**Six-axis palletizing robot arm: product brief**

**Who and why**
- For packers and small factories that stack sacks, crates and cartons by hand.
- We build about 400 a year and sell through dealers, whose fitters install and repair them.
- Mid-priced: cost matters, but a stopped line costs the user more.

**Work**
- A jointed arm with six axes that stands on the floor.
- Payload 25 kg with the gripper, its centre up to 80 mm beyond the flange's face, on the flange's axis.
- Reach 1,808 mm, from the base's axis to the wrist centre.
- The base turns at least 140° each way.
- A quarter turn of the base at full load and reach in 1.2 s.
- Repeatability ±0.1 mm.

**Fits**
- Tool face: ISO 9409-1-80-6-M8.
- Base with its plugs on: within 550 by 350 mm, cables excluded.
- Mass up to 220 kg; lifted by crane in one piece.
- 220 V, from our separate control cabinet.
- Air (8 mm hose) and 24 V signals for the gripper, available on the upper arm.

**Environment**
- Dusty halls: IP54. Everything from the fourth axis outward: IP67.

**Safety and service**
- If one of the first three axes overruns at full speed and load, only parts that a dealer can change may suffer.
- Every motor can be changed on site.
- After a power cut the arm knows its position.

**Open**
- Layout, drives, materials, processes and suppliers.

The designer's answer:

## What 25 kg at 1.8 m asks of the joints

The worst hold is the arm stretched out level. The load's centre lies 850 + 853 + 138 + 80 = 1,921 mm from axis 2 (J2), so it asks 245 N × 1.92 m = 471 N m. The arm's own weight adds an estimated 580 N m, which makes about 1,050.

J3 holds 245 × 1.07 = 262 N m plus an estimated 165. J5 holds 245 × 0.218 = 53 N m plus about 4 for the hand. J4 sees the same 57 N m when the wrist is bent square.

| Axis | Motor; total ratio | Holds | Rated / peak, N m | Speed |
|---|---|---|---|---|
| J1 | 2 kW; 130 | – | 660 / 1,980 | 138°/s |
| J2 | 4.5 kW; 111 | 1,050 | 1,078 / 2,695 | 163°/s |
| J3 | 1.5 kW; 133 | 427 | 500 / 1,250 | 142°/s |
| J4 | 750 W; 67 | 57 | 99 / 281 | 300°/s |
| J5 | 400 W; 100 | 57 | 63 / 137 | 300°/s |
| J6 | 400 W; 80 | – | 44 / 96 | 375°/s |

J2 has under 30 N m to spare, so every kilogram beyond the shoulder counts.

## Choosing the layout

Two nearly equal links give the reach: 100 mm from J1 to J2, 850 of lower arm, and √(853² + 95²) = 858 to the wrist centre make 1,808.

| Choice | Alternative | Why it loses |
|---|---|---|
| J2 carries all the weight | 500 N m reducer with a balancer | The balancer must carry 550 N m, or 4.6 kN on a 120 mm crank. It needs the room where the J1 motor stands, and is one more part to service |
| J1 motor beside a hollow reducer | Motor in line with J1 | It fills the centre, and the harness must loop round the outside through 310° |
| Lower arm on one side | Fork round the shoulder | The second cheek needs its own bearing, just where the J2 motor comes out |
| J5 and J6 motors in the wrist | Both in the elbow | Saves 24.5 N × 0.63 m = 15 N m at J2, but needs two nested shafts where the wrist's leads run |

## Heavy axes: cycloidal reducers

An ordinary planetary gearbox with 3 arc minutes of play lets the flange wander 1.7 mm at 1.95 m. J1 to J3 therefore get cycloidal reducers, whose own bearings also carry the links.

J1 has a gear pair, 22 to 78 teeth, ahead of its reducer. Its 0.12 mm of play at 78 mm radius is divided by 36.75, and leaves 0.08 mm at the flange.

The lower arm is held to its reducer by twelve M12 screws in three clusters. At 55 kN each and a friction of 0.15 they carry 0.15 × 55 kN × (9 × 58 + 3 × 38 mm) = 5,250 N m, nearly twice the drive's peak. Steel plates spread the heads' force on the aluminium. A spigot centres the joint and a diamond pin clocks it.

## Forearm and wrist

The forearm is a tube of 106 mm with 6 mm walls. The load bends its root with 245 N × 0.84 m = 206 N m, under 5 MPa, so stiffness and room for the drive set its size.

J4 to J6 use strain-wave reducers, which are short and light. J4's is hollow: a belt turns a shaft of 25.4 mm bore, and a sleeve inside carries the wrist's four leads. J6 is driven by a belt, a shaft on the J5 axis and a pair of mitre gears. J5 therefore turns J6 a little, which the controller must offset.

## When an axis overruns

- **J1:** a T-shaped steel dog meets buffered pins on the base. It bears 2,900 N m; a hit at full speed and load bends it, and it is changed.
- **J2:** crash dampers crush at 30 kN over 50 mm and take 1,500 J. Arm, load and rotor bring an estimated 1,050 at full speed, and the weight of the level arm adds 1,050 N m × 0.329 rad = 345. A stroke of 35 mm would take only 1,050 J and leave the rest to the motor's brake, and a late brake gives no help. 30 kN at 152 mm radius is 4,560 N m, under the reducer's 5,390. The dampers meet steel blocks on the reducer's screws, 67° behind upright and 92° in front of it. The front one is crushed over 19°, so J2 stands by 111°. That leaves no margin: with the forearm level, the elbow's zero nose meets the floor there, so the front stop has to come earlier. This stop costs about 30 mm of reach when the wrist is 100 mm above the floor.
- **J3:** smaller dampers take 20 kN × 14 mm = 280 J. Against them stand an estimated 195 and up to 427 N m × 0.136 rad = 58 J from the weight, 253 in all; 11 mm would take only 220. The energies of both axes are estimates, and J2's stop tilts by 19° against its damper as it crushes it, so a crash test has to confirm these strokes.

J1's bearings bear 4,900 N m of tilt in an emergency but only 2,450 in normal starts, so the controller holds J2 to 2,250. The 4,900 loads the anchors too: the front and rear groups of four lie 210 mm apart, so each M16 pulls about 5.8 kN on average. With the arm over a corner, the worst one pulls about 8 kN.

## Fifteen lines through turning joints

Twelve motor leads, a gripper cable, an earth wire and an air line fill 28% of the 45 mm acetal liner in J1. A slack coil in the base gives each at least 870 mm to twist: 155° / 0.87 m = 178° a metre. Two bows of conduit pass J2 and J3. At J4, 530 mm of lead takes 180°, or 340° a metre, so these are torsion cables rated for 360.

## Materials and processes at 400 a year

That number pays for patterns and core boxes, but not for dies.

| Pieces | Material | Process, and what it asks |
|---|---|---|
| Base | Ductile iron | Sand cast; 12 mm column walls. It doesn't move, so weight is affordable |
| Turret, lower arm, elbow housing, forearm, wrist housing | Aluminium A356 | Sand cast round cores; draft, and raised pads for milling |
| Tilting body, belt covers, zero block; collar, cable sleeve | Aluminium 6061-T6 | Milled; turned |
| Shafts, trunnion, cable tube, tool flange, stop bushes, end washer | Steel C45 | Turned; seats for bearings and seals ground |
| Centre gear, pinion | 16MnCr5 | Hobbed, case-hardened |
| Turret ring | Steel S235 | Turned |
| Stop dog, front and rear stops | Steel S355 | Plasma-cut, then drilled and reamed |
| Brackets, motor plates, steel covers; screw plates | Steel S235; C45 | Laser-cut; the clamp bracket is then bent |
| Elbow cover and cap | Aluminium 5052 | Laser-cut |
| Gaskets | NBR | Laser-cut |
| Battery board | FR4 | Etched, soldered |
| Liner, bush, lead clamp | Acetal | Turned; clamp milled |

Motors, reducers, belts, mitre gears, bearings, seals, dampers and connectors are bought.

## Assembly and service

The J1 reducer, ring and turret go into the base as one unit. The J2 drive, lower arm, elbow, forearm and wrist follow, then the harness and the covers of elbow and base. The hand is built into the wrist on a bench.

The wrist motors and belts come out under two side covers. The J4 motor and belt sit behind the forearm's root, so the forearm has to come off. I accept that for a slim elbow.

## Check against the brief

- **Payload:** not shown for J2. It is at 97% of its rating with an estimated 580 N m of own weight. That moment has to be worked out from the parts' masses; above 607 N m, J2 needs a larger reducer or a lighter arm. J5 is at 90%.
- **Reach:** met, 1,808 mm.
- **Base turn:** met, 155° each way.
- **Quarter turn:** to be tested. An estimated 210 kg m² at 1,980 N m gives 0.9 s, or 1.04 s at the 1,300 that the lower arm allows; motor heating is open.
- **Repeatability:** to be tested.
- **Tool face:** met, six M8 on an 80 mm circle, with a 50 mm recess and an 8 mm pin hole.
- **Base size:** met, 496 by 312 mm with both plugs on.
- **Mass:** met, 191 kg.
- **Lifting:** met, by eye bolts in the turret's two M12 taps, with the lower arm 20° forward and the forearm folded down. DIN 580 rates each bolt at 340 kg straight up and 240 at 45°, against 191 in all.
- **Supply:** met, 220 V.
- **Air and signals:** met, on the elbow cover. The user's own hose and cable go on from there.
- **IP54 and IP67:** to be tested.
- **Overrun:** missed for J2 running forward with the arm stretched out: the wrist strikes the floor at about 102° from upright, when the damper has taken about 800 of 1,230 J, and a low gripper strikes sooner. Nothing in the model prevents that, and what the other 430 J break needs a test. A stop 9° earlier would spare the wrist, but cost about 20 mm of reach at shoulder height, and 80 with the wrist 100 mm above the floor. So this stays open: the front stop has to move or the shoulder stand higher, and the client must say whether that reach can go. The rest is to be tested.
- **Service on site:** met, with the J4 drive the slow one. The J2 motor takes its brake along and lets the arm fall, and the J3 motor the forearm, so slings from a crane must first hold elbow and wrist. With the arm level, the elbow's sling alone would take 580 N m / 0.85 m = 680 N.
- **Position after a power cut:** met while the base's battery cells last; they feed the encoders' turn counters. How long that is has to be worked out from the cells' capacity and the 0.4 mA drawn.
- **Cost:** not costed; castings, motors and reducers have to be priced at 400 a year before release.

The lower arm's window corners also need a load test: I estimate 48 MPa at J1's peak torque, against the 60 that the casting endures. That is thin for a casting whose crack would drop the load, so the controller holds J1 to 1,300 N m, which makes about 32 MPa.

design.py (build123d, millimetres) builds the pieces and their assembly, and ends with product, the parts list, where each made piece names the folder of its shop programs. Its other words: bodies: what moves as one, the first standing still; joins: how the copies of a body hold; joints: a tree, each at 0 in the pose drawn; flexible: thin and springy; stops: copies that meet at the end of a range; couples: gears, screws, belts and cables; cables: drawn only; order: each copy with the way it comes from, and how far; show: about six seconds of the product at work; stands: false if it is held, hung or bolted down; mounted: what a wall, door or bench holds; in_place: wound, tied or threaded where it sits; yearly: how many are made in a year; spec: the ratings, loads, sizes and flows of such a product; lead: screwed in along its way; drives: what moves each axis; tools: tool points with their payload; unit: two parts of one bought reducer or screw; tolerances: datums, sizes and fits that matter, by piece. Part 1 of 5:

FILE: design.py
"""Six-axis handling and palletizing arm: 25 kg payload, 1808 mm reach, 191 kg."""
import functools
import math
from types import SimpleNamespace as Sizes
from typing import NamedTuple

from build123d import *


X, Y, Z = Vector(1, 0, 0), Vector(0, 1, 0), Vector(0, 0, 1)


class Holes(NamedTuple):
    """Like holes: their mouths, the side they are entered from, and their kind (through, flat, ream, tap, tap through)."""
    at: list
    way: Vector
    d: float
    depth: float
    kind: str = "through"
    pitch: float = 0


class Seat(NamedTuple):
    """A stepped round bore: (diameter, depth) from the mouth inward. The mouth has a lead-in, and so have the steps in eased."""
    at: Vector
    way: Vector
    steps: list
    eased: tuple = ()


class Mark(NamedTuple):
    """A zero slot: the middle of its inner end, the side it is cut from, and the way it runs."""
    at: Vector
    way: Vector
    run: Vector
    length: float
    depth: float


class Groove(NamedTuple):
    """A face groove for the O-ring of that bore and cord."""
    at: Vector
    way: Vector
    bore: float
    cord: float = 2.5


def polar(r, angle):
    return r * math.cos(math.radians(angle)), r * math.sin(math.radians(angle))


def ring(d, count, start=0):
    return [polar(d / 2, start + k * 360 / count) for k in range(count)]


def clusters(d, *spread):
    """Holes in three groups, between the three crankshafts of a cycloidal reducer."""
    return [polar(d / 2, middle + a) for middle in (60, 180, 300) for a in spread]


def both_u(points):
    return [(s * u, v) for u, v in points for s in (1, -1)]


def both_v(points):
    return [(u, s * v) for u, v in points for s in (1, -1)]


def mirrored(half):
    """A closed outline from its half above the first axis."""
    return [*half, *[(u, -v, *r) for u, v, *r in half[::-1] if v]]


def on_x(x, points, y=0, z=0):
    return [Vector(x, y + u, z + v) for u, v in points]


def on_y(y, points, x=0, z=0):
    return [Vector(x + u, y, z + v) for u, v in points]


def on_z(z, points, x=0, y=0):
    return [Vector(x + u, y + v, z) for u, v in points]


def facing(at, way, across=None):
    return Location(Plane(origin=at, x_dir=across, z_dir=way))


def side_plane(y):
    """The plane at y, with x to the right and z up."""
    return Plane.XZ.offset(-y)


# ---- Standard sizes
PITCH = {3: 0.5, 4: 0.7, 5: 0.8, 6: 1, 8: 1.25, 10: 1.5, 12: 1.75}
CLEAR = {3: 3.4, 4: 4.5, 5: 5.5, 6: 6.6, 8: 9, 10: 11, 12: 13.5}
HEAD = {3: 5.5, 4: 7, 5: 8.5, 6: 10, 8: 13, 10: 16, 12: 18}  # ISO 4762
HEX_KEY = {3: 2.5, 4: 3, 5: 4, 6: 5, 8: 6, 10: 8, 12: 10}
KEY = {10: (3, 1.4), 14: (5, 2.3), 16: (5, 2.3), 19: (6, 2.8), 22: (6, 2.8), 35: (10, 3.3)}  # DIN 6885: width, depth in the hub
BEARINGS = {"6900": (10, 22, 6), "6704": (20, 27, 4), "6007": (35, 62, 14), "6814": (70, 90, 10)}
LEAD_IN, FIT, DRILL_POINT = 0.5, 0.04, 140
TIGHT, THIN_SEAT = 0.008, BEARINGS["6814"][1] - 0.02  # bearing seats: k5 on a shaft, N7 in aluminium
SPIGOT_PLAY = 0.15  # off a made spigot whose seat is too wide for the boring head
SLIP, SEAL_LEAD = 0.02, (2, 5.5)  # play of a dowel or a bearing's ring that slides; the cone of 20 degrees that opens a lip seal, ISO 6194
DIAMOND_LAND, DIAMOND_PLAY, DIAMOND_RELIEF, DIAMOND_NECK = 2, 0.01, 30, (0.3, 1.5)  # a diamond pin's g6 head: two lands, four flats at that angle, and an undercut below
DIAMOND_TIGHT = 0.02  # its p6 shank in an H7 hole
EDGE_BREAK = 0.3  # on the cut edges that a hand meets, by chamfer mill or tumbler, and by hand where a cut runs out into a cast skin; not drawn
MARK_W = 4  # at an axis' zero its two slots line up and take a flat gauge
THIN_CORD, GROOVES = 1.5, {2.5: (3.4, 1.9), 1.5: (2.1, 1.15)}  # width and depth by cord: squeezed 24%, filled to 75%
DRAFT = 1.5  # the patternmaker's small fillets in inside corners are left off
THIN_SHEET, PLATE, THICK_PLATE, STOP_PLATE, GASKET = 1.52, 4.76, 6.35, 19.05, 1
PLUG_D, PLUG_PITCH, PLUG_L = 10, 1, 8  # DIN 906 and 908, M10 x 1
PLUG_RING, CAP_PLUG_RING, PLUG_SPOT = (10.2, 13.5, 1), (24.3, 29, 2), 16  # DIN 7603 A: every collar plug seals by a copper ring on a machined face

# ---- Harness: the leads that pass axis 2 lie in a ring round the air line, in corrugated conduit NW29
POWER_CABLES, SIGNAL_CABLE, EARTH_WIRE, AIR_LINE, CONDUIT_D = (9, 9, 7, 6, 6, 6), 5, 3, 8, 34.5
GLAND_D, GLAND_PITCH, GLAND_BORE, GLAND_THREAD, GLAND_HEX = 32, 1.5, 27.5, 11, 41  # EN 60423 M32 x 1.5
GLAND_H, GLAND_BEND, GLAND_SOCKET, INSERT_L = 40, 32, (43, 22), 12
UNION_D, UNION_HEX, UNION_ENDS = 16, 19, (18, 24)  # M16 x 1.5
J3_SOCKETS = [Sizes(thread=20, flats=24, plug=21, barrel=15, height=34, reach=30), Sizes(thread=UNION_D, flats=UNION_HEX, plug=15, barrel=12, height=27, reach=26)]  # M17 for power and M12 for the encoder, with angled plugs
LEADS = {**{(axis, plug): d for axis, power in enumerate(POWER_CABLES, 1) for plug, d in enumerate((power, SIGNAL_CABLE))}, "tool": SIGNAL_CABLE, "earth": EARTH_WIRE, "air": AIR_LINE}


def lay(leads, r):
    """Those leads round a circle, with even webs between them."""
    sizes = [LEADS[name] for name in leads]
    web = (2 * math.pi * r - sum(sizes)) / len(sizes)
    return {name: polar(r, math.degrees((sum(sizes[:k]) + sizes[k] / 2 + k * web) / r)) for k, name in enumerate(leads)}


BUNDLE_LAY = {**lay(["tool", (5, 1), (5, 0), (6, 0), (6, 1), (4, 0), (4, 1), (3, 0), (3, 1), "earth"], 10), "air": (0, 0)}
GROMMET_LAY = {name: (u + 5, v) for name, (u, v) in (BUNDLE_LAY | {name: polar(19, 145 + 27 * k) for k, name in enumerate(list(LEADS)[:4])}).items()}
SLEEVE_LAY = dict(zip([(5, 0), (6, 0), (6, 1), (5, 1)], ring(10, 4, 45)))


def grease_port(at, way, depth, d=5, kind="through"):
    """The thread for a plug, and the drilling on into the grease room."""
    return [Holes([at], way, PLUG_D, PLUG_L + 3, "tap", PLUG_PITCH), Holes([at], way, d, depth, kind)]


# ---- Axes
J2_X, J2_Z, ARM_L, J4_Z, J5_X, FLANGE_X = 100, 420, 850, 95, 853, 138
ARM_LEAN, FOREARM_RISE = 25.5, 12
J1_RANGE, J2_BACK, J2_FORWARD, J3_DOWN, OVERRUN = 155, 65, 90, 75, 2  # from the upright lower arm and the level forearm; the stops are met just beyond the range
WORLD = Location()
ARM = Pos(J2_X, 0, J2_Z) * Rot(0, -90 - ARM_LEAN, 0)
ELBOW = Pos((ARM * Pos(ARM_L, 0, 0)).position) * Rot(0, -FOREARM_RISE, 0)
FOREARM = ELBOW * Pos(0, 0, J4_Z)
WRIST = FOREARM * Pos(J5_X, 0, 0)

# ---- Servo motors with shaft seal, brake and absolute encoder; plugs: (distance from the flange, width, height, round top)
J1_MOTOR = Sizes(name="AC servo motor 220 V 2 kW 6.4 N m, frame 130, with 24 V brake and absolute encoder", frame=130, length=200, cap=30, flange=12, spigot=110, boss=5,
                 circle=145, screw=8, shaft=22, reach=55, shoulder=8, end_screw=8, plugs=[(110, 40, 108, 28), (185, 22, 70, 0)], grams=8800)
J2_MOTOR = Sizes(name="AC servo motor 220 V 4.5 kW 14.3 N m 3000 rpm, frame 180, with 24 V brake and absolute encoder", frame=180, length=208, cap=30, flange=18, spigot=114.3, boss=3,
                 circle=200, screw=12, shaft=35, reach=79, shoulder=4, end_screw=8, plugs=[(92, 44, 152, 34), (193, 22, 84, 0)], grams=19000)
J3_MOTOR = Sizes(name="AC servo motor 220 V 1.5 kW 4.8 N m, frame 100, with 24 V brake and absolute encoder", frame=100, length=165, cap=28, flange=10, spigot=95, boss=3,
                 circle=115, screw=8, shaft=19, reach=55, shoulder=4, end_screw=5, plugs=[(98, 36, 102, 28), (151, 20, 52, 0)], grams=5600)
J4_MOTOR = Sizes(name="AC servo motor 220 V 750 W 2.4 N m, frame 80, short shaft, with 24 V brake and absolute encoder", frame=80, length=118, cap=26, flange=8, spigot=70, boss=3,
                 circle=90, screw=5, shaft=16, reach=20.5, shoulder=6.5, end_screw=0, plugs=[(99, 11, 39, 0), (111, 11, 39, 0)], grams=2600)
WRIST_MOTOR = Sizes(name="AC servo motor 220 V 400 W 1.27 N m, frame 60, short shaft, with 24 V brake and absolute encoder", frame=60, length=102, cap=26, flange=7, spigot=50, boss=3,
                    circle=70, screw=4, shaft=14, reach=19, shoulder=6.5, end_screw=0, plugs=[(83, 11, 30, 0), (95, 11, 30, 0)], grams=1250)

# ---- Cycloidal (RV) reducers, from the output face inward
J1_RV = Sizes(name="hollow cycloidal RV reducer 100C, ratio 36.75, 980 N m", ratio=36.75, output=170, core=152, body=199, spigot=199, rim=250, case=(6, 70), flange=(32, 52), length=72,
              discs=(27, 47), bore=73, cranks=122, crank=18, planet=49, planets=(73, 83), holes=ring(233, 16, 11.25), hole=10, sunk=0, taps=clusters(124, -19, 0, 19), tap=12, tap_depth=23,
              pins=both_v([polar(62, 20)]), pin=10, grams=19500)
J2_RV = Sizes(name="cycloidal RV reducer 110E, ratio 111, 1078 N m", ratio=111, output=160, core=140, body=200, spigot=190, rim=246, case=(7, 78), flange=(40, 64), length=82,
              discs=(31, 55), bore=52, cranks=76, crank=17, planet=56, planets=(9, 19), holes=ring(226, 12), hole=10, sunk=10, taps=clusters(116, -20, 0, 20) + clusters(76, 0), tap=12, tap_depth=23,
              pins=both_v([polar(65, 28)]), pin=10, grams=17400)
J3_RV = Sizes(name="cycloidal RV reducer, frame 159, ratio 133, 500 N m", ratio=133, output=112, core=100, body=136, spigot=136, rim=159, case=(6, 68), flange=(12, 24), length=72,
              discs=(25, 51), bore=31, cranks=48, crank=11, planet=35, planets=(7, 15), holes=ring(148, 16), hole=6, sunk=0, taps=clusters(82, -25, 0, 25), tap=10, tap_depth=20,
              pins=both_v([polar(26, 60)]), pin=8, grams=7000)

# ---- Sealed strain-wave reducers, from the output face inward; rings: the O-rings in the output face and the case flange
# Those of axes 4 and 5 are as long as the flat units of their size, with silk-hat flexspline and crossed rollers. Their maker finishes the input hubs, and the input shaft of axis 6, to order.
J4_WAVE = Sizes(name="flat hollow strain wave reducer 32, ratio 50, 99 N m", ratio=50, output=88, nose=3, hub=84, hub_l=13, body=112, rim=138, flats=138, flange=(22, 34), spigot=90, length=44, cup=80, cup_l=35,
                shaft=46, bore=25, holes=ring(125, 8, 22.5), hole=6, tapped=False, taps=ring(66, 12), tap=5, tap_depth=10, pins=both_v([polar(28, 15)]), pin=5, rings=(76, 100), grams=2700)
J5_WAVE = Sizes(name="flat strain wave reducer 25, ratio 80, 63 N m", ratio=80, output=56, nose=2, hub=52, hub_l=13, body=80, rim=107, flats=107, flange=(24, 32), spigot=56, length=37, cup=62, cup_l=29,
                shaft=25, bore=0, holes=ring(98, 8), hole=4, tapped=True, taps=ring(36, 8, 22.5)[1:-1], tap=5, tap_depth=9, pins=both_v([polar(18, 22.5)]), pin=5, rings=(46, 64), grams=1350)
J6_WAVE = Sizes(name="strain wave reducer 20 with input shaft, ratio 80, 44 N m", ratio=80, output=80, nose=11, hub=52, hub_l=22, body=84, rim=108, flats=88, flange=(28, 38), spigot=62, length=52, cup=50, cup_l=44,
                shaft=17, bore=0, holes=both_u(both_v([polar(47.5, 42), polar(47.5, 72)])), hole=4, tapped=False, taps=ring(70, 6, 18) + ring(70, 6, 42), tap=4, tap_depth=9, pins=[(29, 0)], pin=5, rings=(0, 70), grams=1700)

# ---- Base
FOOT_FRONT, FOOT_REAR, FOOT_HALF, FOOT_CUT, FOOT_H, FOOT_RELIEF, FOOT_BLEND = 162, -222, 156, 68, 24, 5, 4
FOOT_PADS = [[(FOOT_FRONT, 62), (FOOT_FRONT, FOOT_HALF - FOOT_CUT), (FOOT_FRONT - FOOT_CUT, FOOT_HALF), (68, FOOT_HALF), (68, 122), (128, 62)],
             [(-55, FOOT_HALF), (-128, FOOT_HALF), (-128, 92), (-92, 92), (-55, 125)], [(-175, FOOT_HALF), (FOOT_REAR, FOOT_HALF), (FOOT_REAR, 105), (-175, 105)]]
COLUMN_FOOT, COLUMN_TOP = (144, 54, 141), (126, 44, 133)  # to the flats, half a flat, radius at the diagonals
BASE_H, BASE_WALL, BASE_FLOOR, DECK_UNDER, DECK_Z = 133, 12, 16, 103, 118
BOX_H, BOX_BACK, BOX_SIDE_X, BOX_NECK, BOX_RELIEF = 168, 18, -163, (-82, 58), 167
WINDOW_W, WINDOW_Z = 256, (24, 142)
BASE_OPENING, BASE_COVER_D, COVER_SEAT_Z, BASE_COVER_SCREWS = 190, 222, 7, ring(208, 6, 30)
ANCHORS, ANCHOR_SPOT = both_v([(128, 97), (97, 128), (-109, 117), (-85, 139)]), 34  # for M16 anchor bolts with ISO 7089 washers
STOP_R, STOP_PIN, STOP_DEPTH, STOP_BUFFER, DOG_W = 146, (25, 60), 27, (24.6, 38, 33), 28
STOP_ANGLE = J1_RANGE + OVERRUN + math.degrees(math.asin((STOP_BUFFER[1] + DOG_W) / 2 / STOP_R))
STOPS = both_v([polar(STOP_R, STOP_ANGLE)])
STOP_BOSS = (40, 5)  # under the deck, so that each stop pin's hole stays blind
JACKS = both_v([(153.5, 30), (-138, 145)])  # tapped for levelling screws; they also hold the casting on the mill
INLET_Z, INLET_R, FLAT_WAY = 119, 72, Vector(BASE_H - FOOT_H, 0, COLUMN_FOOT[0] - COLUMN_TOP[0]).normalized()  # grease goes in at the front plug, and up through the reducer of axis 1
INLET = Vector(COLUMN_TOP[0] + (BASE_H - INLET_Z) * FLAT_WAY.Z / FLAT_WAY.X, 0, INLET_Z)
MOAT_D, MOAT_Z, DRAIN_D = 206, DECK_Z + 3, 6  # the moat round the seal of axis 1 drains on the far side
PANEL_W, PANEL_Z, PANEL_X = 290, (8, 158), FOOT_REAR - GASKET
PANEL_SCREWS = [(y, z) for y in (-137, -76, 0, 76, 137) for z in (16, 150)] + both_u([(137, 83)])
POWER_SOCKET = Sizes(at=(104, 83), flange=140, body=120, cut=108, screws=both_u(both_v([(16, 65)])))  # heavy-duty connector of size 24B
SIGNAL_SOCKET = Sizes(at=(-106, 56), flange=93, body=73, cut=60, screws=both_u(both_v([(16, 41.5)])))  # size 10B
SOCKETS, SOCKET_CUT_W, AIR_INLET = (POWER_SOCKET, SIGNAL_SOCKET), 35, (-96, 116)
EARTH_BAR_AT, EARTH_BAR, EARTH_BAR_SCREWS = (62, 76), (9, 78, 6.5), both_v([(0, 34)])
HATCH_AT, HATCH, HATCH_CUT, HATCH_SCREWS = (-14, 83), (116, 96), (94, 74), both_u(both_v([(52, 42)]))
BOARD, BOARD_SCREWS, STANDOFF = (86, 66, 1.6), both_u(both_v([(39, 29)])), (4.2, 8)
CELL_Y, CELL_L, CELL_PEGS, BATTERY_PLUG = (14, -6), 52, [(-23.25, 6), (23.25, -6)], (0, -26)  # two holders for AA cells
TUBE_D, TUBE_BORE, TUBE_FLANGE, TUBE_TOP, TUBE_SCREWS = 58, 50.8, (82, 6), 292, ring(75, 4, 45)
LINER = Sizes(bore=45, outside=50.6, band=(50.88, 12), collar=(54, 1.5), below=4, mouth=2)  # of acetal, so that the turning leads touch no steel
GROMMET_D, GROMMET_L, GROMMET_LIP = 62, 12.7, 2  # one at each end of the stretch that axis 1 twists
BLOCK_AT, BLOCK, BLOCK_SCREWS = (-122, 10), (80, 76), (-31, 31)

BASE_SEAT = Seat(Vector(0, 0, BASE_H), Z, [(MOAT_D, BASE_H - MOAT_Z), (J1_RV.output + FIT, BASE_H - DECK_Z), (TUBE_D + FIT, BASE_H - DECK_UNDER)], eased=(1,))
BASE_GROOVE, TUBE_GROOVE = Groove(Vector(0, 0, DECK_Z), Z, 90), Groove(Vector(0, 0, DECK_UNDER), -Z, 62)
INLET_GROOVE = Groove(Vector(INLET_R, 0, DECK_Z), Z, 8, THIN_CORD)
INLET_SEAT = Sizes(depth=1.5, corner=6, plane=Plane(INLET, FLAT_WAY, FLAT_WAY.cross(Y)).offset(-PLUG_SPOT / 2))  # milled down from the top edge, for the plug's ring
BASE_PORT = grease_port(INLET - FLAT_WAY * INLET_SEAT.depth, FLAT_WAY, round(INLET.X - INLET_R + 3), 6.5, "flat")
J1_MARK_WAY = X.rotate(Axis.Z, 45)
BASE_MARK = Mark(J1_MARK_WAY * 127 + Z * BASE_H, Z, J1_MARK_WAY, 10, 8)
DECK_SPOT = Seat(Vector(0, 0, DECK_UNDER - 3), -Z, [(150, 3)])
COVER_SPOT = Seat(Vector(0, 0, 0), -Z, [(BASE_COVER_D + 2, COVER_SEAT_Z)])
ANCHOR_SPOTS = Holes(on_z(FOOT_H + 4, ANCHORS), Z, ANCHOR_SPOT, 5.5, "flat")
BASE_HOLES = Sizes(
    anchors=Holes(on_z(0, ANCHORS), -Z, 18, FOOT_H),
    dowels=Holes(on_z(0, both_v([(147, 74)])), -Z, 12, 14, "ream"),
    carrier=Holes(on_z(DECK_UNDER, J1_RV.taps), -Z, CLEAR[12], DECK_Z - DECK_UNDER),
    tube=Holes(on_z(DECK_UNDER, TUBE_SCREWS), -Z, 4, 8, "tap"),
    cover=Holes(on_z(COVER_SEAT_Z, BASE_COVER_SCREWS), -Z, 4, BASE_FLOOR - COVER_SEAT_Z, "tap through"),
    stops=Holes(on_z(BASE_H, STOPS), Z, STOP_PIN[0] - 0.02, STOP_DEPTH, "ream"),
    block=Holes(on_z(FOOT_RELIEF, [(0, y) for y in BLOCK_SCREWS], *BLOCK_AT), -Z, CLEAR[5], BASE_FLOOR - FOOT_RELIEF),
    panel=Holes(on_x(FOOT_REAR, PANEL_SCREWS), -X, 5, 10, "tap"),
    jacks=Holes(on_z(FOOT_H, JACKS), Z, 8, FOOT_H - FOOT_RELIEF, "tap through"),
    pin=Holes(on_z(DECK_Z, J1_RV.pins[:1]), Z, J1_RV.pin, 10, "ream"),
    riser=Holes([INLET_GROOVE.at], Z, 5, 9, "flat"),
    drain=Holes([Vector(0, COLUMN_TOP[0] + 4, MOAT_Z + DRAIN_D / 2 + 0.2)], Y, DRAIN_D, 28))

# ---- Axis 1
RING_Z, TURRET_Z, RING_SPIGOT, RING_BORE, RING_O = DECK_Z + J1_RV.flange[1], 208, (200, 4), 186, 210
GEAR_MODULE, GEAR_TEETH, PINION_TEETH, BACKLASH = 2, 78, 22, 0.06
J1_MOTOR_X, J1_MOTOR_Z = -GEAR_MODULE * (GEAR_TEETH + PINION_TEETH) / 2, 320
GEAR_Z, GEAR_W, GEAR_BORE, GEAR_SCREWS, GEAR_SUNK = 250, 14, 75, ring(92, 6), 11.4
PINION_Z, PINION_W, PINION_HUB, END_WASHER = 248, 18, 36, (32, 4)
PINION_L = J1_MOTOR_Z - J1_MOTOR.shoulder - PINION_Z
SUN_BORE, CHAMBER_D, CHAMBER_Z, TUBE_SEAL = 61, 166, 268, (TUBE_D, 72, 8)
WAVE_SPRING, SPRING_ROOM = (82, 89, 0.6), 2  # presses on the upper bearing's outer ring, which slides in its seat
SEAL_Z = CHAMBER_Z + BEARINGS["6814"][2] + SPRING_ROOM + 1
RING_PINS = both_u([(116.5, 0)])  # a round dowel centres the turret on its ring, and a diamond pin clocks it

# ---- Turret
DISC_R, DISC_Z, DRUM_R, DRUM_Z = 135, 236, 100, 296
NECK_R, NECK_Z = 36, 308
TOWER_R, TOWER_FLANGE, TOWER_FLANGE_Z = 68, 134, 286
SHOULDER_R, SHOULDER_Y, J2_MOTOR_Y, CRADLE_Y, CRADLE_WALL, CRADLE_TOP = 130, -90, -38, 50, 14, 455
CRADLE_RAIL, CRADLE_LEAN, TOP_LUG_X, TOP_LUG = (32, 30), 6, 56, (34, 40)  # the wall leans out, so that the ring of an eye bolt in its rail turns 3 clear of the motor
SHROUD_Y, SHROUD_BLEND = -18, [(CRADLE_TOP - 6, 228, 6), (CRADLE_TOP + 4, 226, -6), (CRADLE_TOP + 16, 220, -15), (CRADLE_TOP + 34, 206, -19)]  # z, and how far it reaches in x and y
# The dog is keyed by a dowel and by the ledge over it. It bears 2900 N m without yielding; the arm at full load and speed bends it by about 20 degrees, and it is changed.
DOG_X, DOG_Z, DOG_BAR, DOG_NECK, DOG_FOOT_Z, DOG_SCREWS, DOG_PIN = 140, 239, (92, 30), 44, 137, both_u([(32, 0)]), (16, 36)
FRONT_EDGE = [(DOG_X, DOG_Z + DOG_BAR[1] / 2 + 0.1), (DOG_X + 12, DOG_Z + 13), (J2_X + SHOULDER_R, 368)]
# Two M12 eye bolts to DIN 580 lift the arm; its weight hangs between them with the lower arm 20 degrees forward and the forearm folded down
EYES = [Vector(TOP_LUG_X, -64, J2_Z + SHOULDER_R + 11), Vector(J2_X + SHOULDER_R + CRADLE_LEAN - CRADLE_RAIL[0] / 2, 25, CRADLE_TOP - 3)]
LUG_Y, LUG_OUTLINE, LUG_HOLES = -80, [(-132, 300, 8), (-78, 272, 6), (-60, 300), (-60, J1_MOTOR_Z - 2), (-132, J1_MOTOR_Z - 2, 8)], [(-116, 307), (-93, 295)]
BRACKET_Y, BRACKET_SCREWS, BRACKET_GLAND, BRACKET_EARTH = 72, [(-112, 307), (-80, 307)], (-15, 352), (-20, 314)
CLIP_HOLE = (220, 370)  # in the far edge of the front wall, for a clip of the user's; a screw blanks it
J2_FACE_Y = SHOULDER_Y - J2_RV.flange[1]

# ---- Stops of axes 2 and 3: a rib on the lower arm's far side has a buffer on each end, and each meets a block (axis 2) or a lug (axis 3) that lies at the angle half from the rib's middle
STOP_LUGS, STOP_LUG_R, STOP_LUG_W, STOP_LUG_Y = (38, 68), 116, 20, -103  # on the elbow
# Axis 2 has crash dampers, which are changed after an overrun: each crushes at 30 kN over 50 mm, and so takes the 1050 J of arm, load and rotor at full reach and speed, and 345 J of the sinking weight.
# That is 4560 N m, within the 5390 that the reducer bears in an emergency stop; the drive alone pushes with 17.7 kN, and leaves the damper whole.
J2_STOP = Sizes(x=0, toward=12, half=38, lug=0, r=152, rib=(132, 190), y=-123.5, top=-101, buffer=(40, 72), stud=(10, 20), beads=(10, 21, 32, 43, 54), striker=16, crush=(30, 50))
# Axis 3 meets smaller dampers of the same kind, which crush before the elbow's cast lugs yield; crush: the force in kN, and the stroke
J3_STOP = Sizes(x=ARM_L, toward=180, half=STOP_LUGS[0] + 90 - J3_DOWN - OVERRUN, lug=STOP_LUG_W / 2 - 0.6, r=103, rib=(94, 123), y=-93.5, top=-81, buffer=(25, 25), stud=(6, 15), beads=(7, 14), striker=21, crush=(20, 14))
J3_UP = 270 - STOP_LUGS[1] - J3_STOP.half - OVERRUN
# Both stops are steel blocks on the reducer's screws. The front one catches the arm early enough that its damper is crushed before the elbow meets the floor.
FRONT_STOP = 90 - J2_FORWARD - OVERRUN + J2_STOP.toward - J2_STOP.half
REAR_STOP = 90 + J2_BACK + OVERRUN + J2_STOP.toward + J2_STOP.half  # this block can be moved round the screws to shorten the range
REAR_STOP_Y, REAR_STOP_ARC = SHOULDER_Y - J2_RV.flange[1] + J2_RV.flange[0], (102, 129, 53)  # for both blocks
REAR_STOP_SCREWS, REAR_STOP_MIDDLE = J2_RV.holes[5:9], 195
FRONT_STOP_SCREWS, FRONT_STOP_MIDDLE = J2_RV.holes[10:] + J2_RV.holes[:2], -15
# Four bushes key each block in the reducer's counterbores, with 0.3 of play for the scatter of their pitch. The screws' friction takes a hit first; without it, two bushes alone bear 22 kN each, at 190 MPa in shear.
STOP_BUSH = Sizes(bore=10.5, spigot=16, tight=0.04, spigot_l=12, head=HEAD[J2_RV.hole] + 0.7, head_l=J2_RV.sunk - 0.5)
J2_MARK_TURN = 10  # the zero slots of axis 2 lie this far behind the arm's middle, on its rib

TURRET_SEAT = Seat(Vector(0, 0, TURRET_Z), -Z, [(RING_SPIGOT[0], RING_SPIGOT[1] + 1), (CHAMBER_D, CHAMBER_Z - TURRET_Z), (BEARINGS["6814"][1] + SLIP, SEAL_Z - 1 - TURRET_Z), (WAVE_SPRING[0], SEAL_Z - TURRET_Z),
                                                (TUBE_SEAL[1], SEAL_Z + TUBE_SEAL[2] - TURRET_Z), (GROMMET_D, NECK_Z + 1 - TURRET_Z)], eased=(2, 4))
EYE_SPOTS = [Seat(at + Z * 4, Z, [(38, 4)]) for at in EYES]
J2_MARK_WAY = Z.rotate(Axis.Y, -J2_MARK_TURN)
TURRET_MARKS = [Mark(J1_MARK_WAY * 128 + Z * TURRET_Z, -Z, J1_MARK_WAY, 10, 8), Mark(Vector(J2_X, SHOULDER_Y, J2_Z) + J2_MARK_WAY * (J2_RV.rim / 2 - 1), -Y, J2_MARK_WAY, 10, 8)]
J1_MOTOR_SEAT = Seat(Vector(J1_MOTOR_X, 0, J1_MOTOR_Z), Z, [(J1_MOTOR.spigot + FIT, J1_MOTOR.boss + 1), (54, 80), (24, 88)])
J2_RV_SEAT = Seat(Vector(J2_X, SHOULDER_Y, J2_Z), -Y, [(J2_RV.spigot + FIT, 20)])
J2_MOTOR_SEAT = Seat(Vector(J2_X, J2_MOTOR_Y, J2_Z), Y, [(J2_MOTOR.spigot + FIT, J2_MOTOR_Y - SHOULDER_Y - 19)])
TURRET_GROOVES = Sizes(j1_motor=Groove(J1_MOTOR_SEAT.at, Z, 116), j2_reducer=Groove(J2_RV_SEAT.at, -Y, 200), j2_motor=Groove(J2_MOTOR_SEAT.at, Y, 130))
TURRET_HOLES = Sizes(
    ring=Holes(on_z(TURRET_Z, J1_RV.holes), -Z, 10, 19.5, "tap"),
    j1_motor=Holes(on_z(J1_MOTOR_Z, ring(J1_MOTOR.circle, 4, 45), J1_MOTOR_X), Z, 8, 15.5, "tap"),
    j2_reducer=Holes(on_y(SHOULDER_Y, J2_RV.holes, J2_X, J2_Z), -Y, 10, 24, "tap"),
    j2_through=Holes(on_y(SHOULDER_Y, [J2_RV.holes[k] for k in (4, 6, 9)], J2_X, J2_Z), -Y, 8.5, J2_MOTOR_Y - SHOULDER_Y),  # hold the casting on the mill
    ring_through=Holes(on_z(TURRET_Z, J1_RV.holes[1:6:2]), -Z, 8.5, DISC_Z + 8 - TURRET_Z),  # likewise, on the far side
    j2_motor=Holes(on_y(J2_MOTOR_Y, ring(J2_MOTOR.circle, 4, 45), J2_X, J2_Z), Y, 12, 20, "tap"),
    lug=Holes(on_y(LUG_Y, LUG_HOLES), -Y, 6, 9, "tap"),
    bracket=Holes(on_y(BRACKET_Y, BRACKET_SCREWS), Y, 6, 11, "tap"),
    clip=Holes(on_y(CRADLE_Y, [CLIP_HOLE]), Y, 6, 12, "tap"),
    pins=Holes(on_z(TURRET_Z, RING_PINS), -Z, 8 + SLIP, 12, "ream"),
    eyes=Holes(EYES, Z, 12, 24, "tap"),
    dog=Holes(on_x(DOG_X, DOG_SCREWS, z=DOG_Z), X, 12, 24, "tap"),
    dog_pin=Holes([Vector(DOG_X, 0, DOG_Z)], X, DOG_PIN[0], 24, "flat"))  # reamed
J2_PORT_WAY = X.rotate(Axis.Y, -75)
TURRET_PORTS = [grease_port(Vector(0, DRUM_R, 258), Y, 19), grease_port(Vector(J2_X, SHOULDER_Y + 17, J2_Z) + J2_PORT_WAY * (SHOULDER_R - 2), J2_PORT_WAY, 35)]  # the grease outlets of axes 1 and 2

# ---- Lower arm: x runs from axis 2 to axis 3
ARM_R2, ARM_R3 = 103, 75
ARM_SIDE = [(150, 96), (330, 78), (500, 68), (660, 66)]  # half widths along the arm
ARM_PARTING, ARM_WALL = -163, 9
FLUTE_X, FLUTE_R, FLUTE_DEPTH = (230, 330, 760), 70, 3.5
ARM_LEVELS = [(-153, -128, 5), (-157, -133, 1.2), (ARM_PARTING, ARM_PARTING, 0), (-194, -168, 1.5), (-207, -177, 6), (-222, -187, 16), (-227, -191, 21), (-229, -192, 26)]  # y at axis 2, y at axis 3, inset
ARM_PAD2_Y, ARM_PAD3_Y, J3_FACE_Y = -150, -125, -128
RECESS2, RECESS2_FLOOR = [(0, 70), (135, 54)], -180
RECESS3, RECESS3_FLOOR = [(ARM_L, 50), (745, 34)], -152
CAP_Y, CAP_T, CAP_END, CAP_BOLT, CAP_PLUG = -176, 3.04, 772, (788, -8), (24, 1.5)
PLUG_BOSS, PLUG_SPIGOT, PLUG_Y = 45, 40, -181  # the cap lies on this boss; its spigot comes through, and the plug seals on the arm itself
# The hollow narrows toward both windows, which so get a bead all round, and a pad backs the stop rib of axis 2
HOLLOW_PLAN = [(70, 62, 10), (135, 72, 60), (260, 95), (640, 72), (730, 44, 40), (765, 36)]  # x and half width
HOLLOW_NEAR = [(70, -200), (160, -197, 30), (235, -222), (640, -195), (715, -168, 30), (765, -166)]  # x and y
STOP_PAD = [(204, -150), (182, -172, 12), (70, -172)]
ARM_HOLDS = both_v([(100, 42), (122, 13), (776, 24)])  # holes that hold the casting on the mill
ARM_EARTH = Vector(112, STOP_PAD[-1][1], -28)
ARM_GLANDS = [(225, -142), (660, -128)]  # x and y of their faces
# Each cluster of screws bears on a steel plate, which spreads their preload of 55 and 38 kN to 170 MPa; corners: the places that its outline goes round
SHOULDER_PLATE = Sizes(x=0, y=RECESS2_FLOOR + 2, holes=[*J2_RV.taps[:3], J2_RV.taps[9]], corners=[*J2_RV.taps[:3], J2_RV.taps[9]], screw=12, rim=11.5)
ELBOW_PLATE = Sizes(x=ARM_L, y=RECESS3_FLOOR + 2, holes=J3_RV.taps[:3], corners=[*J3_RV.taps[:3], polar(33, 60)], screw=10, rim=8.5)
ARM_NOTCHES = [(50, 86, -205), (782, 64, -171)]  # x, z and y of their floors

ARM_SEATS = [Seat(Vector(0, ARM_PAD2_Y, 0), Y, [(J2_RV.output + FIT, ARM_PAD2_Y - J2_FACE_Y)]), Seat(Vector(ARM_L, ARM_PAD3_Y, 0), Y, [(J3_RV.output + FIT, ARM_PAD3_Y - J3_FACE_Y)])]
ARM_PADS = [(ARM_SEATS[0].at, ARM_R2 - 7), (ARM_SEATS[1].at, ARM_R3 - 6), *((Vector(x, y, 0), 23) for x, y in ARM_GLANDS)]
ARM_GROOVES = [Groove(Vector(0, J2_FACE_Y, 0), Y, 145), Groove(Vector(ARM_L, J3_FACE_Y, 0), Y, 100)]
# The screw holes lie on the grease side of those rings, so each has a ring of its own against the carrier
SCREW_SEALS = [[Groove(at, Y, bore, THIN_CORD) for at in on_y(y, r.taps, x)] for r, x, y, bore in ((J2_RV, 0, J2_FACE_Y, 14), (J3_RV, ARM_L, J3_FACE_Y, 11))]
SEAL_SPOTS = [Holes([g.at for g in seals], Y, seals[0].bore + 2 * THIN_CORD, GROOVES[THIN_CORD][1], "flat") for seals in SCREW_SEALS]
ARM_MARK_WAY = X.rotate(Axis.Y, -J2_MARK_TURN)
ARM_MARK = Mark(ARM_MARK_WAY * (J2_STOP.rib[0] - 2) + Y * J2_STOP.top, Y, ARM_MARK_WAY, J2_STOP.rib[1] - J2_STOP.rib[0] + 4, 6)
ZERO_PIN, ZERO_PIN_R = 8, 106  # at the zero of axis 3 a pin goes through a nose on the elbow into the arm's rib


def buffer_holes(stop, side):
    """The thread for a buffer's stud, square to the drafted end of the rib."""
    out, along = (Vector(u, 0, v) for u, v in (polar(1, stop.toward + side * (stop.half + turn)) for turn in (0, 90)))
    at = Vector(stop.x, stop.y, 0) + out * stop.r - along * (stop.lug + stop.buffer[1])
    return Holes([at], (along + Y * math.tan(math.radians(DRAFT))).normalized(), stop.stud[0], stop.stud[1] + 3, "tap")


BUFFER_HOLES = [buffer_holes(stop, side) for stop in (J2_STOP, J3_STOP) for side in (1, -1)]
ARM_HOLES = Sizes(
    shoulder=Holes(on_y(SHOULDER_PLATE.y, J2_RV.taps), -Y, CLEAR[12], J2_FACE_Y - SHOULDER_PLATE.y),
    shoulder_pin=Holes(on_y(J2_FACE_Y, J2_RV.pins[:1]), Y, J2_RV.pin, 10, "ream"),
    grease_spot=Holes(on_y(RECESS2_FLOOR - 1, [polar(55, 120)]), -Y, PLUG_SPOT, 3, "flat"),
    grease=Holes(on_y(RECESS2_FLOOR + 2, [polar(55, 120)]), -Y, PLUG_D, J2_FACE_Y - RECESS2_FLOOR - 2, "tap through", PLUG_PITCH),
    elbow=Holes(on_y(ELBOW_PLATE.y, J3_RV.taps, ARM_L), -Y, CLEAR[10], J3_FACE_Y - ELBOW_PLATE.y),
    elbow_pin=Holes(on_y(J3_FACE_Y, J3_RV.pins[:1], ARM_L), Y, J3_RV.pin, 12, "ream"),
    zero=Holes([Vector(ARM_L - ZERO_PIN_R, J3_STOP.top, 0)], Y, ZERO_PIN + SLIP, 10, "ream"),
    plug=Holes([Vector(ARM_L, PLUG_Y, 0)], -Y, CAP_PLUG[0], J3_FACE_Y - PLUG_Y, "tap through", CAP_PLUG[1]),
    cap=Holes(on_y(CAP_Y, [CAP_BOLT]), -Y, 8, 15.5, "tap"),
    notches=Holes([Vector(x, y - 24, s * z) for x, z, y in ARM_NOTCHES for s in (1, -1)], -Y, 14, 24, "flat"),
    clamps=Holes([Vector(x, y, s * z) for x, z, y in ARM_NOTCHES for s in (1, -1)], -Y, 5, 8, "tap"),
    holds=Holes([Vector(x, ARM_PAD3_Y if x > ARM_L / 2 else ARM_PAD2_Y + 2, z) for x, z in ARM_HOLDS], Y, CLEAR[6], 28),
    earth=Holes([ARM_EARTH], -Y, 4, 6.5, "tap"),
    glands=Holes([Vector(x, y, 0) for x, y in ARM_GLANDS], Y, GLAND_D, 17, "tap through", GLAND_PITCH))

# ---- Elbow housing: x along the forearm, from axis 3
ELBOW_SECTION = [(45, 75), (78, 42), (78, -53), (40, -109)]  # y and z about axis 4
ELBOW_HALF, ELBOW_TOP, ELBOW_PARTING, ELBOW_WALL, ELBOW_BLEND = ELBOW_SECTION[1][0], J4_Z + ELBOW_SECTION[0][1], -34, 6, 18
ROOT_X, ELBOW_FRONT_WALL, ELBOW_SLOPE, BAY = 185, 25, [(-75, 72), (65, ELBOW_TOP)], 56
LOBE_R, J3_BOSS_R, J3_BOSS_Y, J3_MOTOR_Y = 94, 87, J3_FACE_Y + J3_RV.flange[1], -31
GUSSET = [(-47, LOBE_R - 14, 112), (-45, LOBE_R - 6, 125), (-41, LOBE_R - 2, 132), (ELBOW_PARTING, LOBE_R - 0.5, 135)]  # y, radius at the lobe, and reach along the box
ELBOW_RIBS, ELBOW_RIB_Z = (85, 160), ELBOW_TOP + 5
ELBOW_COVER_AT, ELBOW_COVER, ELBOW_WINDOW, ELBOW_COVER_Y = (98, 99), (144, 72), (116, 48), 82
ELBOW_COVER_SCREWS = [(x, z) for x in (-62, 0, 55) for z in (-30, 30)]
ELBOW_GLAND, J3_OUTLETS, AIR_OUTLET, TOOL_SOCKET, ELBOW_EARTH = (-30, 0), [(43, 12), (15, 13)], (43, -14), (15, -13), (-1, 0)  # on the cover
ROOT_SCREWS, ROOT_DOWELS, DOWEL = both_u([(41, 66), (53, 54), (65, 42), (65, -54), (54, -68)]), both_u([(68, 0)]), (6, 16)
ROOT_OPENING = [(0, 37), (57, 37, 12), (57, -47, 10), (43, -52, 3), (43, -101.5, 11), (0, -101.5)]  # milled; the motor of axis 4 clears it by 2.4 at the end of its slots

J3_RV_SEAT = Seat(Vector(0, J3_BOSS_Y, 0), -Y, [(J3_RV.spigot + FIT, 50)])
J3_MOTOR_SEAT = Seat(Vector(0, J3_MOTOR_Y, 0), Y, [(J3_MOTOR.spigot + FIT, 28)])
ELBOW_GROOVE, J3_CASE_GROOVE = Groove(J3_MOTOR_SEAT.at, Y, J3_MOTOR.spigot, THIN_CORD), Groove(Vector(0, 0, J3_RV.flange[1]), Z, 137, THIN_CORD)
ELBOW_PORT = grease_port(Vector(1 - LOBE_R, J3_BOSS_Y + 47, 0), -X, 26)  # the grease outlet of axis 3
ELBOW_HOLES = Sizes(
    reducer=Holes(on_y(J3_BOSS_Y, J3_RV.holes), -Y, 6, 15, "tap"),
    motor=Holes(on_y(J3_MOTOR_Y, ring(J3_MOTOR.circle, 4, 45)), Y, 8, 17, "tap"),
    cover=Holes(on_y(ELBOW_COVER_Y, ELBOW_COVER_SCREWS, *ELBOW_COVER_AT), Y, 4, 10, "tap through"),
    root=Holes(on_x(ROOT_X, ROOT_SCREWS, z=J4_Z), X, 8, 17, "tap"),
    dowels=Holes(on_x(ROOT_X, ROOT_DOWELS, z=J4_Z), X, DOWEL[0], DOWEL[1] / 2, "ream"),
    zero=Holes([Vector(0, -ELBOW_HALF, -ZERO_PIN_R)], -Y, ZERO_PIN + SLIP, ELBOW_HALF + ELBOW_PARTING, "ream"),
    holds=Holes(on_y(J3_BOSS_Y, [polar(75.5, angle) for angle in (168.75, 326.25)]), -Y, 8, ELBOW_PARTING - J3_BOSS_Y),  # under the reducer's flange; they hold the casting on the mill
    top=Holes(on_z(ELBOW_RIB_Z, both_v([(x, 30) for x in ELBOW_RIBS])), Z, 5, 5, "tap"))

# ---- Timing belts of 5 mm pitch (GT3 5MGT)
BELT_PITCH, BELT_W, BELT_BACK, PITCH_LINE = 5, 9, 1.7, 0.57
TOOTH_DEPTH, TOOTH_ROOT, TOOTH_FLARE, TOOTH_TIP = 2, 1.5, 10, 0.5  # the 5GT groove: its depth, root radius, flank angle and tip radius
PULLEY_W, PULLEY_FLANGE, PULLEY_LIP = 11, 1.5, 2.5
J4_BELT_W, J4_PULLEY_W = 12, 12.5  # the belt is allowed 330 N, and pulls 294 at the peak torque of axis 4
MOTOR_TEETH, J4_TEETH, J5_TEETH, J6_TEETH = 24, 32, 30, 24
J4_CENTRES, J5_CENTRES, J6_CENTRES = 57.1, 89.9, 152.5  # belts of 255, 315 and 425
BELT_OFFSET = J4_MOTOR.shoulder + PULLEY_FLANGE  # from a motor's flange to its pulley's teeth

# ---- Forearm: x as in the elbow, about axis 4
ROOT_FRONT, ROOT_SEAT_X, ROOT_EDGE, ROOT_BLEND, TUBE_R, TUBE_WALL = 214, 200, 4, 19, 53, 6
RIB_X, RIB_COUNT, END_X, END_R, END_T = 465, 8, 606, 72, 16
BELT_ROOM_X, BELT_ROOM = 209, (43, 26)
SCALLOP_D, SCALLOP_W, SCALLOPS = 70, 20, both_u([polar(97.5, 45), polar(110.5, -45.7)])  # the corner steps that the root's screws sit on
J4_PLATE_EARS, J4_PLATE = both_u([(50, -22), (50, -38)]), [(0, -17), (30, -17, 3), (36, -12, 3), (56, -12, 5), (56, -44.5, 8), (41, -49, 4), (41, -99, 12), (0, -99)]
RETAINERS, RETAINER_WASHER = both_u([(35.5, 0)]), (4.3, 12, 1)
POINTER_X, POINTER, POINTER_Y, POINTER_SCREWS = 593, (26, 20, 9), -67, [(-8.5, 0), (0, 0)]
SHAFT_D, SHAFT_BORE, SHAFT_JOURNAL, SHAFT_KEY, END_GAP = 38.1, 25.4, 35, (6, 4, 10), 1
SHAFT_X, J4_FACE_X, HUB_DEPTH, J4_HUB_END = ROOT_X + 7, END_X + J4_WAVE.flange[1], 18, 66
SHAFT_L = J4_FACE_X - J4_HUB_END + HUB_DEPTH - END_GAP - SHAFT_X
SLEEVE_D, SLEEVE_WALL, SLEEVE_X, SLEEVE_JOURNAL, SLEEVE_GROMMET_L = 22.225, 2.1, (ROOT_X - 3, 648), 16, 8
BUSH = Sizes(outside=26, seat=BEARINGS["6704"][0] - 0.08, throat=17.6, grip=7, length=8, mouth=3.5)  # of acetal, on the sleeve's rear end
# A bracket on the forearm's root carries a split clamp, which grips the wrist's four leads and the fixed halves of their couplers, in reach from the elbow cover
COUPLER, COUPLER_X, COUPLER_HELD = (7, 10, 25), 70, 11  # either half passes the sleeve beside the other three leads
CLAMP, CLAMP_Z, CLAMP_GAP, CLAMP_SQUEEZE, CLAMP_SCREWS = (28, 46, 7.5), 10.5, 0.4, 0.4, both_u([(8, 0)])
CLAMP_ROW = {(6, 1): -17, (6, 0): -7.5, (5, 0): 7.5, (5, 1): 17}
CLAMP_X = COUPLER_X + COUPLER[2] - COUPLER_HELD + CLAMP[0] / 2
SHELF_Y, SHELF_T, SHELF_FOOT, SHELF_SCREWS = -18, 3.04, (-55, -7, 30), [(-49, 0), (-46, 22)]  # the foot's outer edge, bottom and top
COLLAR_D, COLLAR_X, COLLAR_SPIGOT = 148, (END_X + 2, 656), (118, 3)
WRIST_SCREWS = both_u(both_v([polar(65, 70), polar(65, 57)]))
WRIST_PIN = (0, 66.5)

J4_BEARING_SEAT = Seat(Vector(BELT_ROOM_X, 0, 0), -X, [(BEARINGS["6007"][1], BEARINGS["6007"][2]), (56, 26)])
J4_WAVE_SEAT = Seat(Vector(END_X, 0, 0), X, [(J4_WAVE.spigot + FIT, 12)])
FOREARM_HOLES = Sizes(
    root=Holes(on_x(ROOT_X, ROOT_SCREWS), -X, CLEAR[8], ROOT_SEAT_X - ROOT_X),
    dowels=Holes(on_x(ROOT_X, ROOT_DOWELS), -X, DOWEL[0] + SLIP, DOWEL[1] / 2 + 2, "ream"),
    plate=Holes(on_x(ROOT_X + THICK_PLATE, J4_PLATE_EARS), -X, 5, 9.5, "tap"),
    bracket=Holes(on_x(ROOT_X, SHELF_SCREWS), -X, 4, 9, "tap"),
    retainers=Holes(on_x(BELT_ROOM_X, RETAINERS), -X, 4, 9, "tap"),
    reducer=Holes(on_x(END_X, J4_WAVE.holes), X, 6, END_T + 2, "tap through"),
    pointer=Holes(on_y(POINTER_Y, POINTER_SCREWS, POINTER_X), -Y, 4, 9, "tap"))

# ---- Wrist: about the wrist centre
WRIST_REAR, WRIST_FLANGE_R, WRIST_FLANGE_T = COLLAR_X[1] - J5_X, 72, 12
WRIST_R, WRIST_HALF, WRIST_EDGE, FORK_Y = 59, 64, (7, 3), (-54, 48)
NOSE = [(-54.5, 30), (-61, 36), (-79, 38), (-91, WRIST_R + 2)]
WRIST_ROOM, WRIST_ROOM_NOSE = (47, 44, 18), [(-58.7, 26), (-63, 31.5), (-82, 33.5), (-90, 44)]
FLUTE_Y, FLUTE_Z = (14, 44), 49.5
WRIST_MOTOR_Y, MOTOR_WINDOW = 57, (64, 63, 5)
WRIST_PLATE_EARS = both_u(both_v([(8, 37)]))
WRIST_PLATE = [(30, 0), (30, 30, 5), (15, 30, 3), (15, 42, 4), (-15, 42, 4), (-15, 30, 3), (-30, 30, 5), (-30, 0)]
COVER_REAR, COVER_CORNER, COVER_HALF, COVER_H, COVER_EDGE, COVER_WALL, COVER_ROOF, COVER_SEAT = -193, 39, 52, 18, 12, 13, 4, 6
NEAR_COVER = Sizes(nose=43, screws=both_v([(-97, 46), (8, 36)]) + [(-186.5, 0)])
FAR_COVER = Sizes(nose=56, screws=both_v([(-175, 38), (-112, 46), (-48, 48.5), (25, 43.3)]))
TILT_HALF, TILT_R, TILT_NECK, TILT_FRONT = 41, 46, 33, 78
TILT_OUTLINE = [(58, TILT_NECK, 10), (70, 52), (TILT_FRONT, 52)]
TILT_FLOOR, J5_SUNK, BONDED_SEAL = 5, 5.5, (4.5, 7, 1)  # seals under the heads of the reducer's screws keep water out of the belt room
J5_FACE_Y, J6_FACE_X = FORK_Y[0] + J5_WAVE.flange[1], TILT_FRONT + J6_WAVE.flange[1]
TRUNNION_SPIGOT, TRUNNION_SCREWS, TRUNNION_SEAL, TRUNNION_SUNK = (46, 10), ring(54, 6, 30), (70, 80, 4), 6
SPIGOT_RING, SPIGOT_LEAD = Groove(Vector(0, 0, 35.5), Z, 43.5, THIN_CORD), (30, 1.5)  # keeps the mitre gears' grease from the trunnion's screws; its seat opens at that angle and depth
MITRE_SEAL, MITRE_SEAL_Y = (10, 18, 4), 52  # between the two bearings, with its lip toward the gears
FORK_LEAD, HAND_SLIDE = 2, 6  # both cheeks are faced, and bevelled in front; the hand slides in 1 clear of each, and then onto its seat
TRUNNION_SEAL_Y = FORK_Y[1] + 1.5  # the shoulder that the seal stops on

MITRE_MODULE, MITRE_TEETH, MITRE_FACE, MITRE_BACK, MITRE_HUB, MITRE_BORE, MITRE_KEY = 1.5, 20, 6, 30, 25, 10, (3, 3, 8)
MITRE_SHAFT_Y, MITRE_COLLAR, MITRE_SET, MITRE_SPIRAL, MITRE_LEAD = (13, 77), (13, 2), 25, 35, 165
BELT_Y = WRIST_MOTOR_Y + BELT_OFFSET
J5_PULLEY_SCREWS, J5_PULLEY_PILOT = ring(17, 4, 45), (9, 2)
TOOL_D, TOOL_RECESS, TOOL_CIRCLE, TOOL_SUNK, TOOL_PILOT = 100, (50, 6), 80, 5, (30, 2)  # ISO 9409-1-80-6-M8
TOOL_T, TOOL_BOSS = FLANGE_X - J6_FACE_X, (92, 8)

WRIST_SEATS = Sizes(
    collar=Seat(Vector(WRIST_REAR, 0, 0), -X, [(COLLAR_SPIGOT[0], COLLAR_SPIGOT[1] + 0.5)]),
    reducer=Seat(Vector(0, -WRIST_HALF, 0), -Y, [(J5_WAVE.spigot + FIT, WRIST_HALF + FORK_Y[0])]),
    bearing=Seat(Vector(0, WRIST_HALF, 0), Y, [(THIN_SEAT, BEARINGS["6814"][2]), (TRUNNION_SEAL[1], WRIST_HALF - TRUNNION_SEAL_Y), (TRUNNION_SEAL[0] + 4, WRIST_HALF - FORK_Y[1])], eased=(1,)))
WRIST_MARK = Mark(Vector(WRIST_R - 2, -WRIST_HALF, 0), -Y, X, 5, WRIST_HALF + FORK_Y[0] + 0.5)
WRIST_HOLES = Sizes(
    collar=Holes(on_x(WRIST_REAR, WRIST_SCREWS), -X, CLEAR[5], WRIST_FLANGE_T),
    reducer_spots=Holes(on_y(-WRIST_HALF, J5_WAVE.holes), -Y, 7.5, J5_SUNK, "flat"),
    reducer=Holes(on_y(J5_SUNK - WRIST_HALF, J5_WAVE.holes), -Y, CLEAR[4], WRIST_HALF + FORK_Y[0] - J5_SUNK),
    pin=Holes(on_x(WRIST_REAR, [WRIST_PIN]), -X, 5 + SLIP, 6, "ream"),
    near_plate=Holes(on_y(-WRIST_MOTOR_Y, WRIST_PLATE_EARS, -J5_CENTRES), -Y, 4, 8.5, "tap"),
    far_plate=Holes(on_y(WRIST_MOTOR_Y, WRIST_PLATE_EARS, -J6_CENTRES), Y, 4, 8.5, "tap"),
    near_cover=Holes(on_y(-WRIST_HALF, NEAR_COVER.screws), -Y, 4, 8.5, "tap"),
    far_cover=Holes(on_y(WRIST_HALF, FAR_COVER.screws), Y, 4, 8.5, "tap"))
TILT_SEATS = Sizes(
    reducer=Seat(Vector(0, -TILT_HALF, 0), -Y, [(J5_WAVE.body + 2, TILT_HALF + J5_FACE_Y - 1.5), (J5_WAVE.output + FIT, TILT_HALF + J5_FACE_Y)], eased=(1,)),
    trunnion=Seat(Vector(0, TILT_HALF, 0), Y, [(TRUNNION_SPIGOT[0] + FIT, TILT_HALF - J5_FACE_Y - TILT_FLOOR)]),
    front=Seat(Vector(TILT_FRONT, 0, 0), X, [(J6_WAVE.spigot + FIT, 14.5), (36, TILT_FRONT - 12)]))
TILT_GROOVE = Groove(TILT_SEATS.trunnion.at, Y, 61, THIN_CORD)
TILT_MARK = Mark(Vector(WRIST_R - 3, -TILT_HALF, 0), -Y, X, 18, 3)  # serves axes 5 and 6
TILT_PORTS = [grease_port(way * TILT_R + Y * 8, way, 24) for way in (X.rotate(Axis.Y, angle) for angle in (120, -120))]  # inlet and outlet of the mitre gears' room, which is filled with EP grease NLGI 00
J5_DOWEL_TIGHT = 0.02  # these dowels' holes open toward the mitre gears, so they are reamed under size (5 P7), and grip the m6 pins when warm too
TILT_HOLES = Sizes(
    reducer=Holes(on_y(J5_FACE_Y, J5_WAVE.taps), -Y, CLEAR[5], TILT_FLOOR),
    pins=Holes(on_y(J5_FACE_Y, J5_WAVE.pins), -Y, J5_WAVE.pin - J5_DOWEL_TIGHT, TILT_FLOOR, "ream"),
    trunnion=Holes(on_y(TILT_HALF, TRUNNION_SCREWS), Y, 4, 11.5, "tap"),
    front=Holes(on_x(TILT_FRONT, J6_WAVE.holes), X, 4, 7.5, "tap"))


# ---- Sketches and features that many pieces share
def outline(points):
    """A face through corners (u, v) or (u, v, radius)."""
    with BuildSketch() as sketch:
        corners = [p[:2] for p in points]
        turning = sum(a[0] * b[1] - b[0] * a[1] for a, b in zip(corners, corners[1:] + corners[:1]))
        Polygon(*(corners if turning > 0 else corners[::-1]), align=None)
        for u, v, *radius in points:
            if radius:
                fillet(sketch.vertices().sort_by_distance((u, v, 0))[0], radius[0])
    return sketch.face()


def across(half):
    """A closed outline from its half to the right of the second axis."""
    return [p for p in half if p[0]] + [(-u, v, *r) for u, v, *r in half[::-1] if u]


def rounded(width, height, radius, at=(0, 0)):
    return outline([(at[0] + a * width / 2, at[1] + b * height / 2, radius) for a, b in ((1, 1), (-1, 1), (-1, -1), (1, -1))])


def disc(d, at=(0, 0)):
    return Face(Wire.make_circle(d / 2, Plane((*at, 0))))


def round_ends(r0, r1, length):
    """Two circles, at the origin and along the first axis, joined by their tangents."""
    angle = math.degrees(math.acos((r0 - r1) / length))
    (u0, v0), (u1, v1) = polar(r0, angle), polar(r1, angle)
    with BuildSketch() as sketch:
        with BuildLine():
            ThreePointArc((u0, v0), (-r0, 0), (u0, -v0))
            Line((u0, -v0), (length + u1, -v1))
            ThreePointArc((length + u1, -v1), (length + r1, 0), (length + u1, v1))
            Line((length + u1, v1), (u0, v0))
        make_face()
    return sketch.face()


def turned(profile, place=WORLD, mode=Mode.ADD):
    """Revolves a half section (radius, height) about the z axis of place."""
    revolve(place * (Plane.XZ * outline(profile)), Axis(place.position, Plane(place).z_dir), mode=mode)


def sleeve(bore, outside, z0, z1):
    return [(bore / 2, z0), (outside / 2, z0), (outside / 2, z1), (bore / 2, z1)]


def eased(profile, *corners, by=LEAD_IN):
    """The half section with a chamfer at each of those corners."""
    out = []
    for k, p in enumerate(profile):
        ends = [Vector(*q[:2]) - Vector(*p[:2]) for q in (profile[k - 1], profile[(k + 1) % len(profile)])]
        out += [tuple(Vector(*p) + e.normalized() * by)[:2] for e in ends] if k in corners else [p]
    return out


def pitch_of(holes):
    return holes.pitch or PITCH[holes.d]


def drilled(holes):
    """Diameter and depth of the drilling for those holes."""
    if holes.kind == "tap":
        return round(holes.d - pitch_of(holes) + 0.01, 1), holes.depth + 3 * pitch_of(holes)
    if holes.kind == "ream":
        return round(holes.d - (0.2 if holes.d < 13 else 0.5), 1), holes.depth + 1
    return holes.d, holes.depth


def hole_section(holes):
    core, depth = drilled(holes)
    if holes.kind not in ("tap", "ream"):
        return sleeve(0, holes.d, -holes.depth, 0)
    point = core / 2 / math.tan(math.radians(DRILL_POINT / 2))
    return [(0, 0), (holes.d / 2, 0), (holes.d / 2, -holes.depth), (core / 2, -holes.depth), (core / 2, -depth), (0, -depth - point)]


def drill(*sets):
    for holes in sets:
        one = Solid.revolve(Plane.XZ * outline(hole_section(holes)), 360, Axis.Z)
        add([facing(at, holes.way) * one for at in holes.at], mode=Mode.SUBTRACT)


def bore(*seats, lead_in=LEAD_IN):
    for seat in seats:
        profile, top = [(0, 0)], 0
        for k, (d, depth) in enumerate(seat.steps):
            mouth = [(d / 2 + lead_in, -top), (d / 2, -top - lead_in)] if lead_in and k in (0, *seat.eased) else [(d / 2, -top)]
            profile, top = [*profile, *mouth, (d / 2, -depth)], depth
        turned(profile + [(0, -top)], facing(seat.at, seat.way), Mode.SUBTRACT)


def groove(*grooves):
    for g in grooves:
        width, depth = GROOVES[g.cord]
        turned(sleeve(g.bore + g.cord - width, g.bore + g.cord + width, -depth, 0), facing(g.at, g.way), Mode.SUBTRACT)


def keyway(shaft, z0, z1, size=None, mode=Mode.SUBTRACT):
    """A hub's keyway toward +x, or the key that stands in it."""
    width, depth = size or KEY[shaft]
    width, depth = (width, depth - 0.2) if mode == Mode.ADD else (width + FIT, depth)
    extrude(Plane.XY.offset(z0) * outline(mirrored([(shaft / 2 - 2, width / 2), (shaft / 2 + depth, width / 2)])), z1 - z0, mode=mode)


def slot(length, width, at=(0, 0), angle=0):
    return Pos(*at) * Rot(0, 0, angle) * Pos((width - length) / 2, 0) * round_ends(width / 2, width / 2, length - width)


def mark_face(m):
    return Plane(m.at, m.run, m.way) * slot(m.length + MARK_W, MARK_W, (m.length / 2, 0))


def mark(*marks):
    for m in marks:
        extrude(mark_face(m), m.depth, dir=-m.way, mode=Mode.SUBTRACT)


def sector(r0, r1, half, apex=0):
    """The part of a ring that lies in a wedge of that half angle about the first axis."""
    u, v = polar(3 * r1, half)
    with BuildSketch() as sketch:
        Circle(r1)
        Circle(r0, mode=Mode.SUBTRACT)
        add(outline(mirrored([(apex, 0), (apex + u, v)])), mode=Mode.INTERSECT)
    return sketch.face()


def flank(module, teeth, backlash):
    """Radius and half angle of an involute tooth of 20 degrees, from root to tip."""
    pitch_r = module * teeth / 2
    base_r, root_r, tip_r = pitch_r * math.cos(math.radians(20)), pitch_r - 1.25 * module, pitch_r + module
    involute = lambda r: math.tan(a := math.acos(min(base_r / r, 1))) - a
    half = (math.pi * module / 2 - backlash) / 2 / pitch_r + involute(pitch_r)
    return [(r, math.degrees(half - involute(r))) for r in (root_r + (tip_r - root_r) * k / 5 for k in range(6))]


def gear_outline(teeth):
    side, edges = flank(GEAR_MODULE, teeth, BACKLASH), []
    for k in range(teeth):
        middle, step = k * 360 / teeth, 360 / teeth
        rising, falling = [polar(r, middle - a) for r, a in side], [polar(r, middle + a) for r, a in side[::-1]]
        edges += [Edge.make_spline([Vector(p) for p in rising]), Edge.make_three_point_arc(rising[-1], polar(side[-1][0], middle), falling[0]),
                  Edge.make_spline([Vector(p) for p in falling]), Edge.make_line(falling[-1], polar(side[0][0], middle + step - side[0][1]))]
    return Face(Wire(edges))
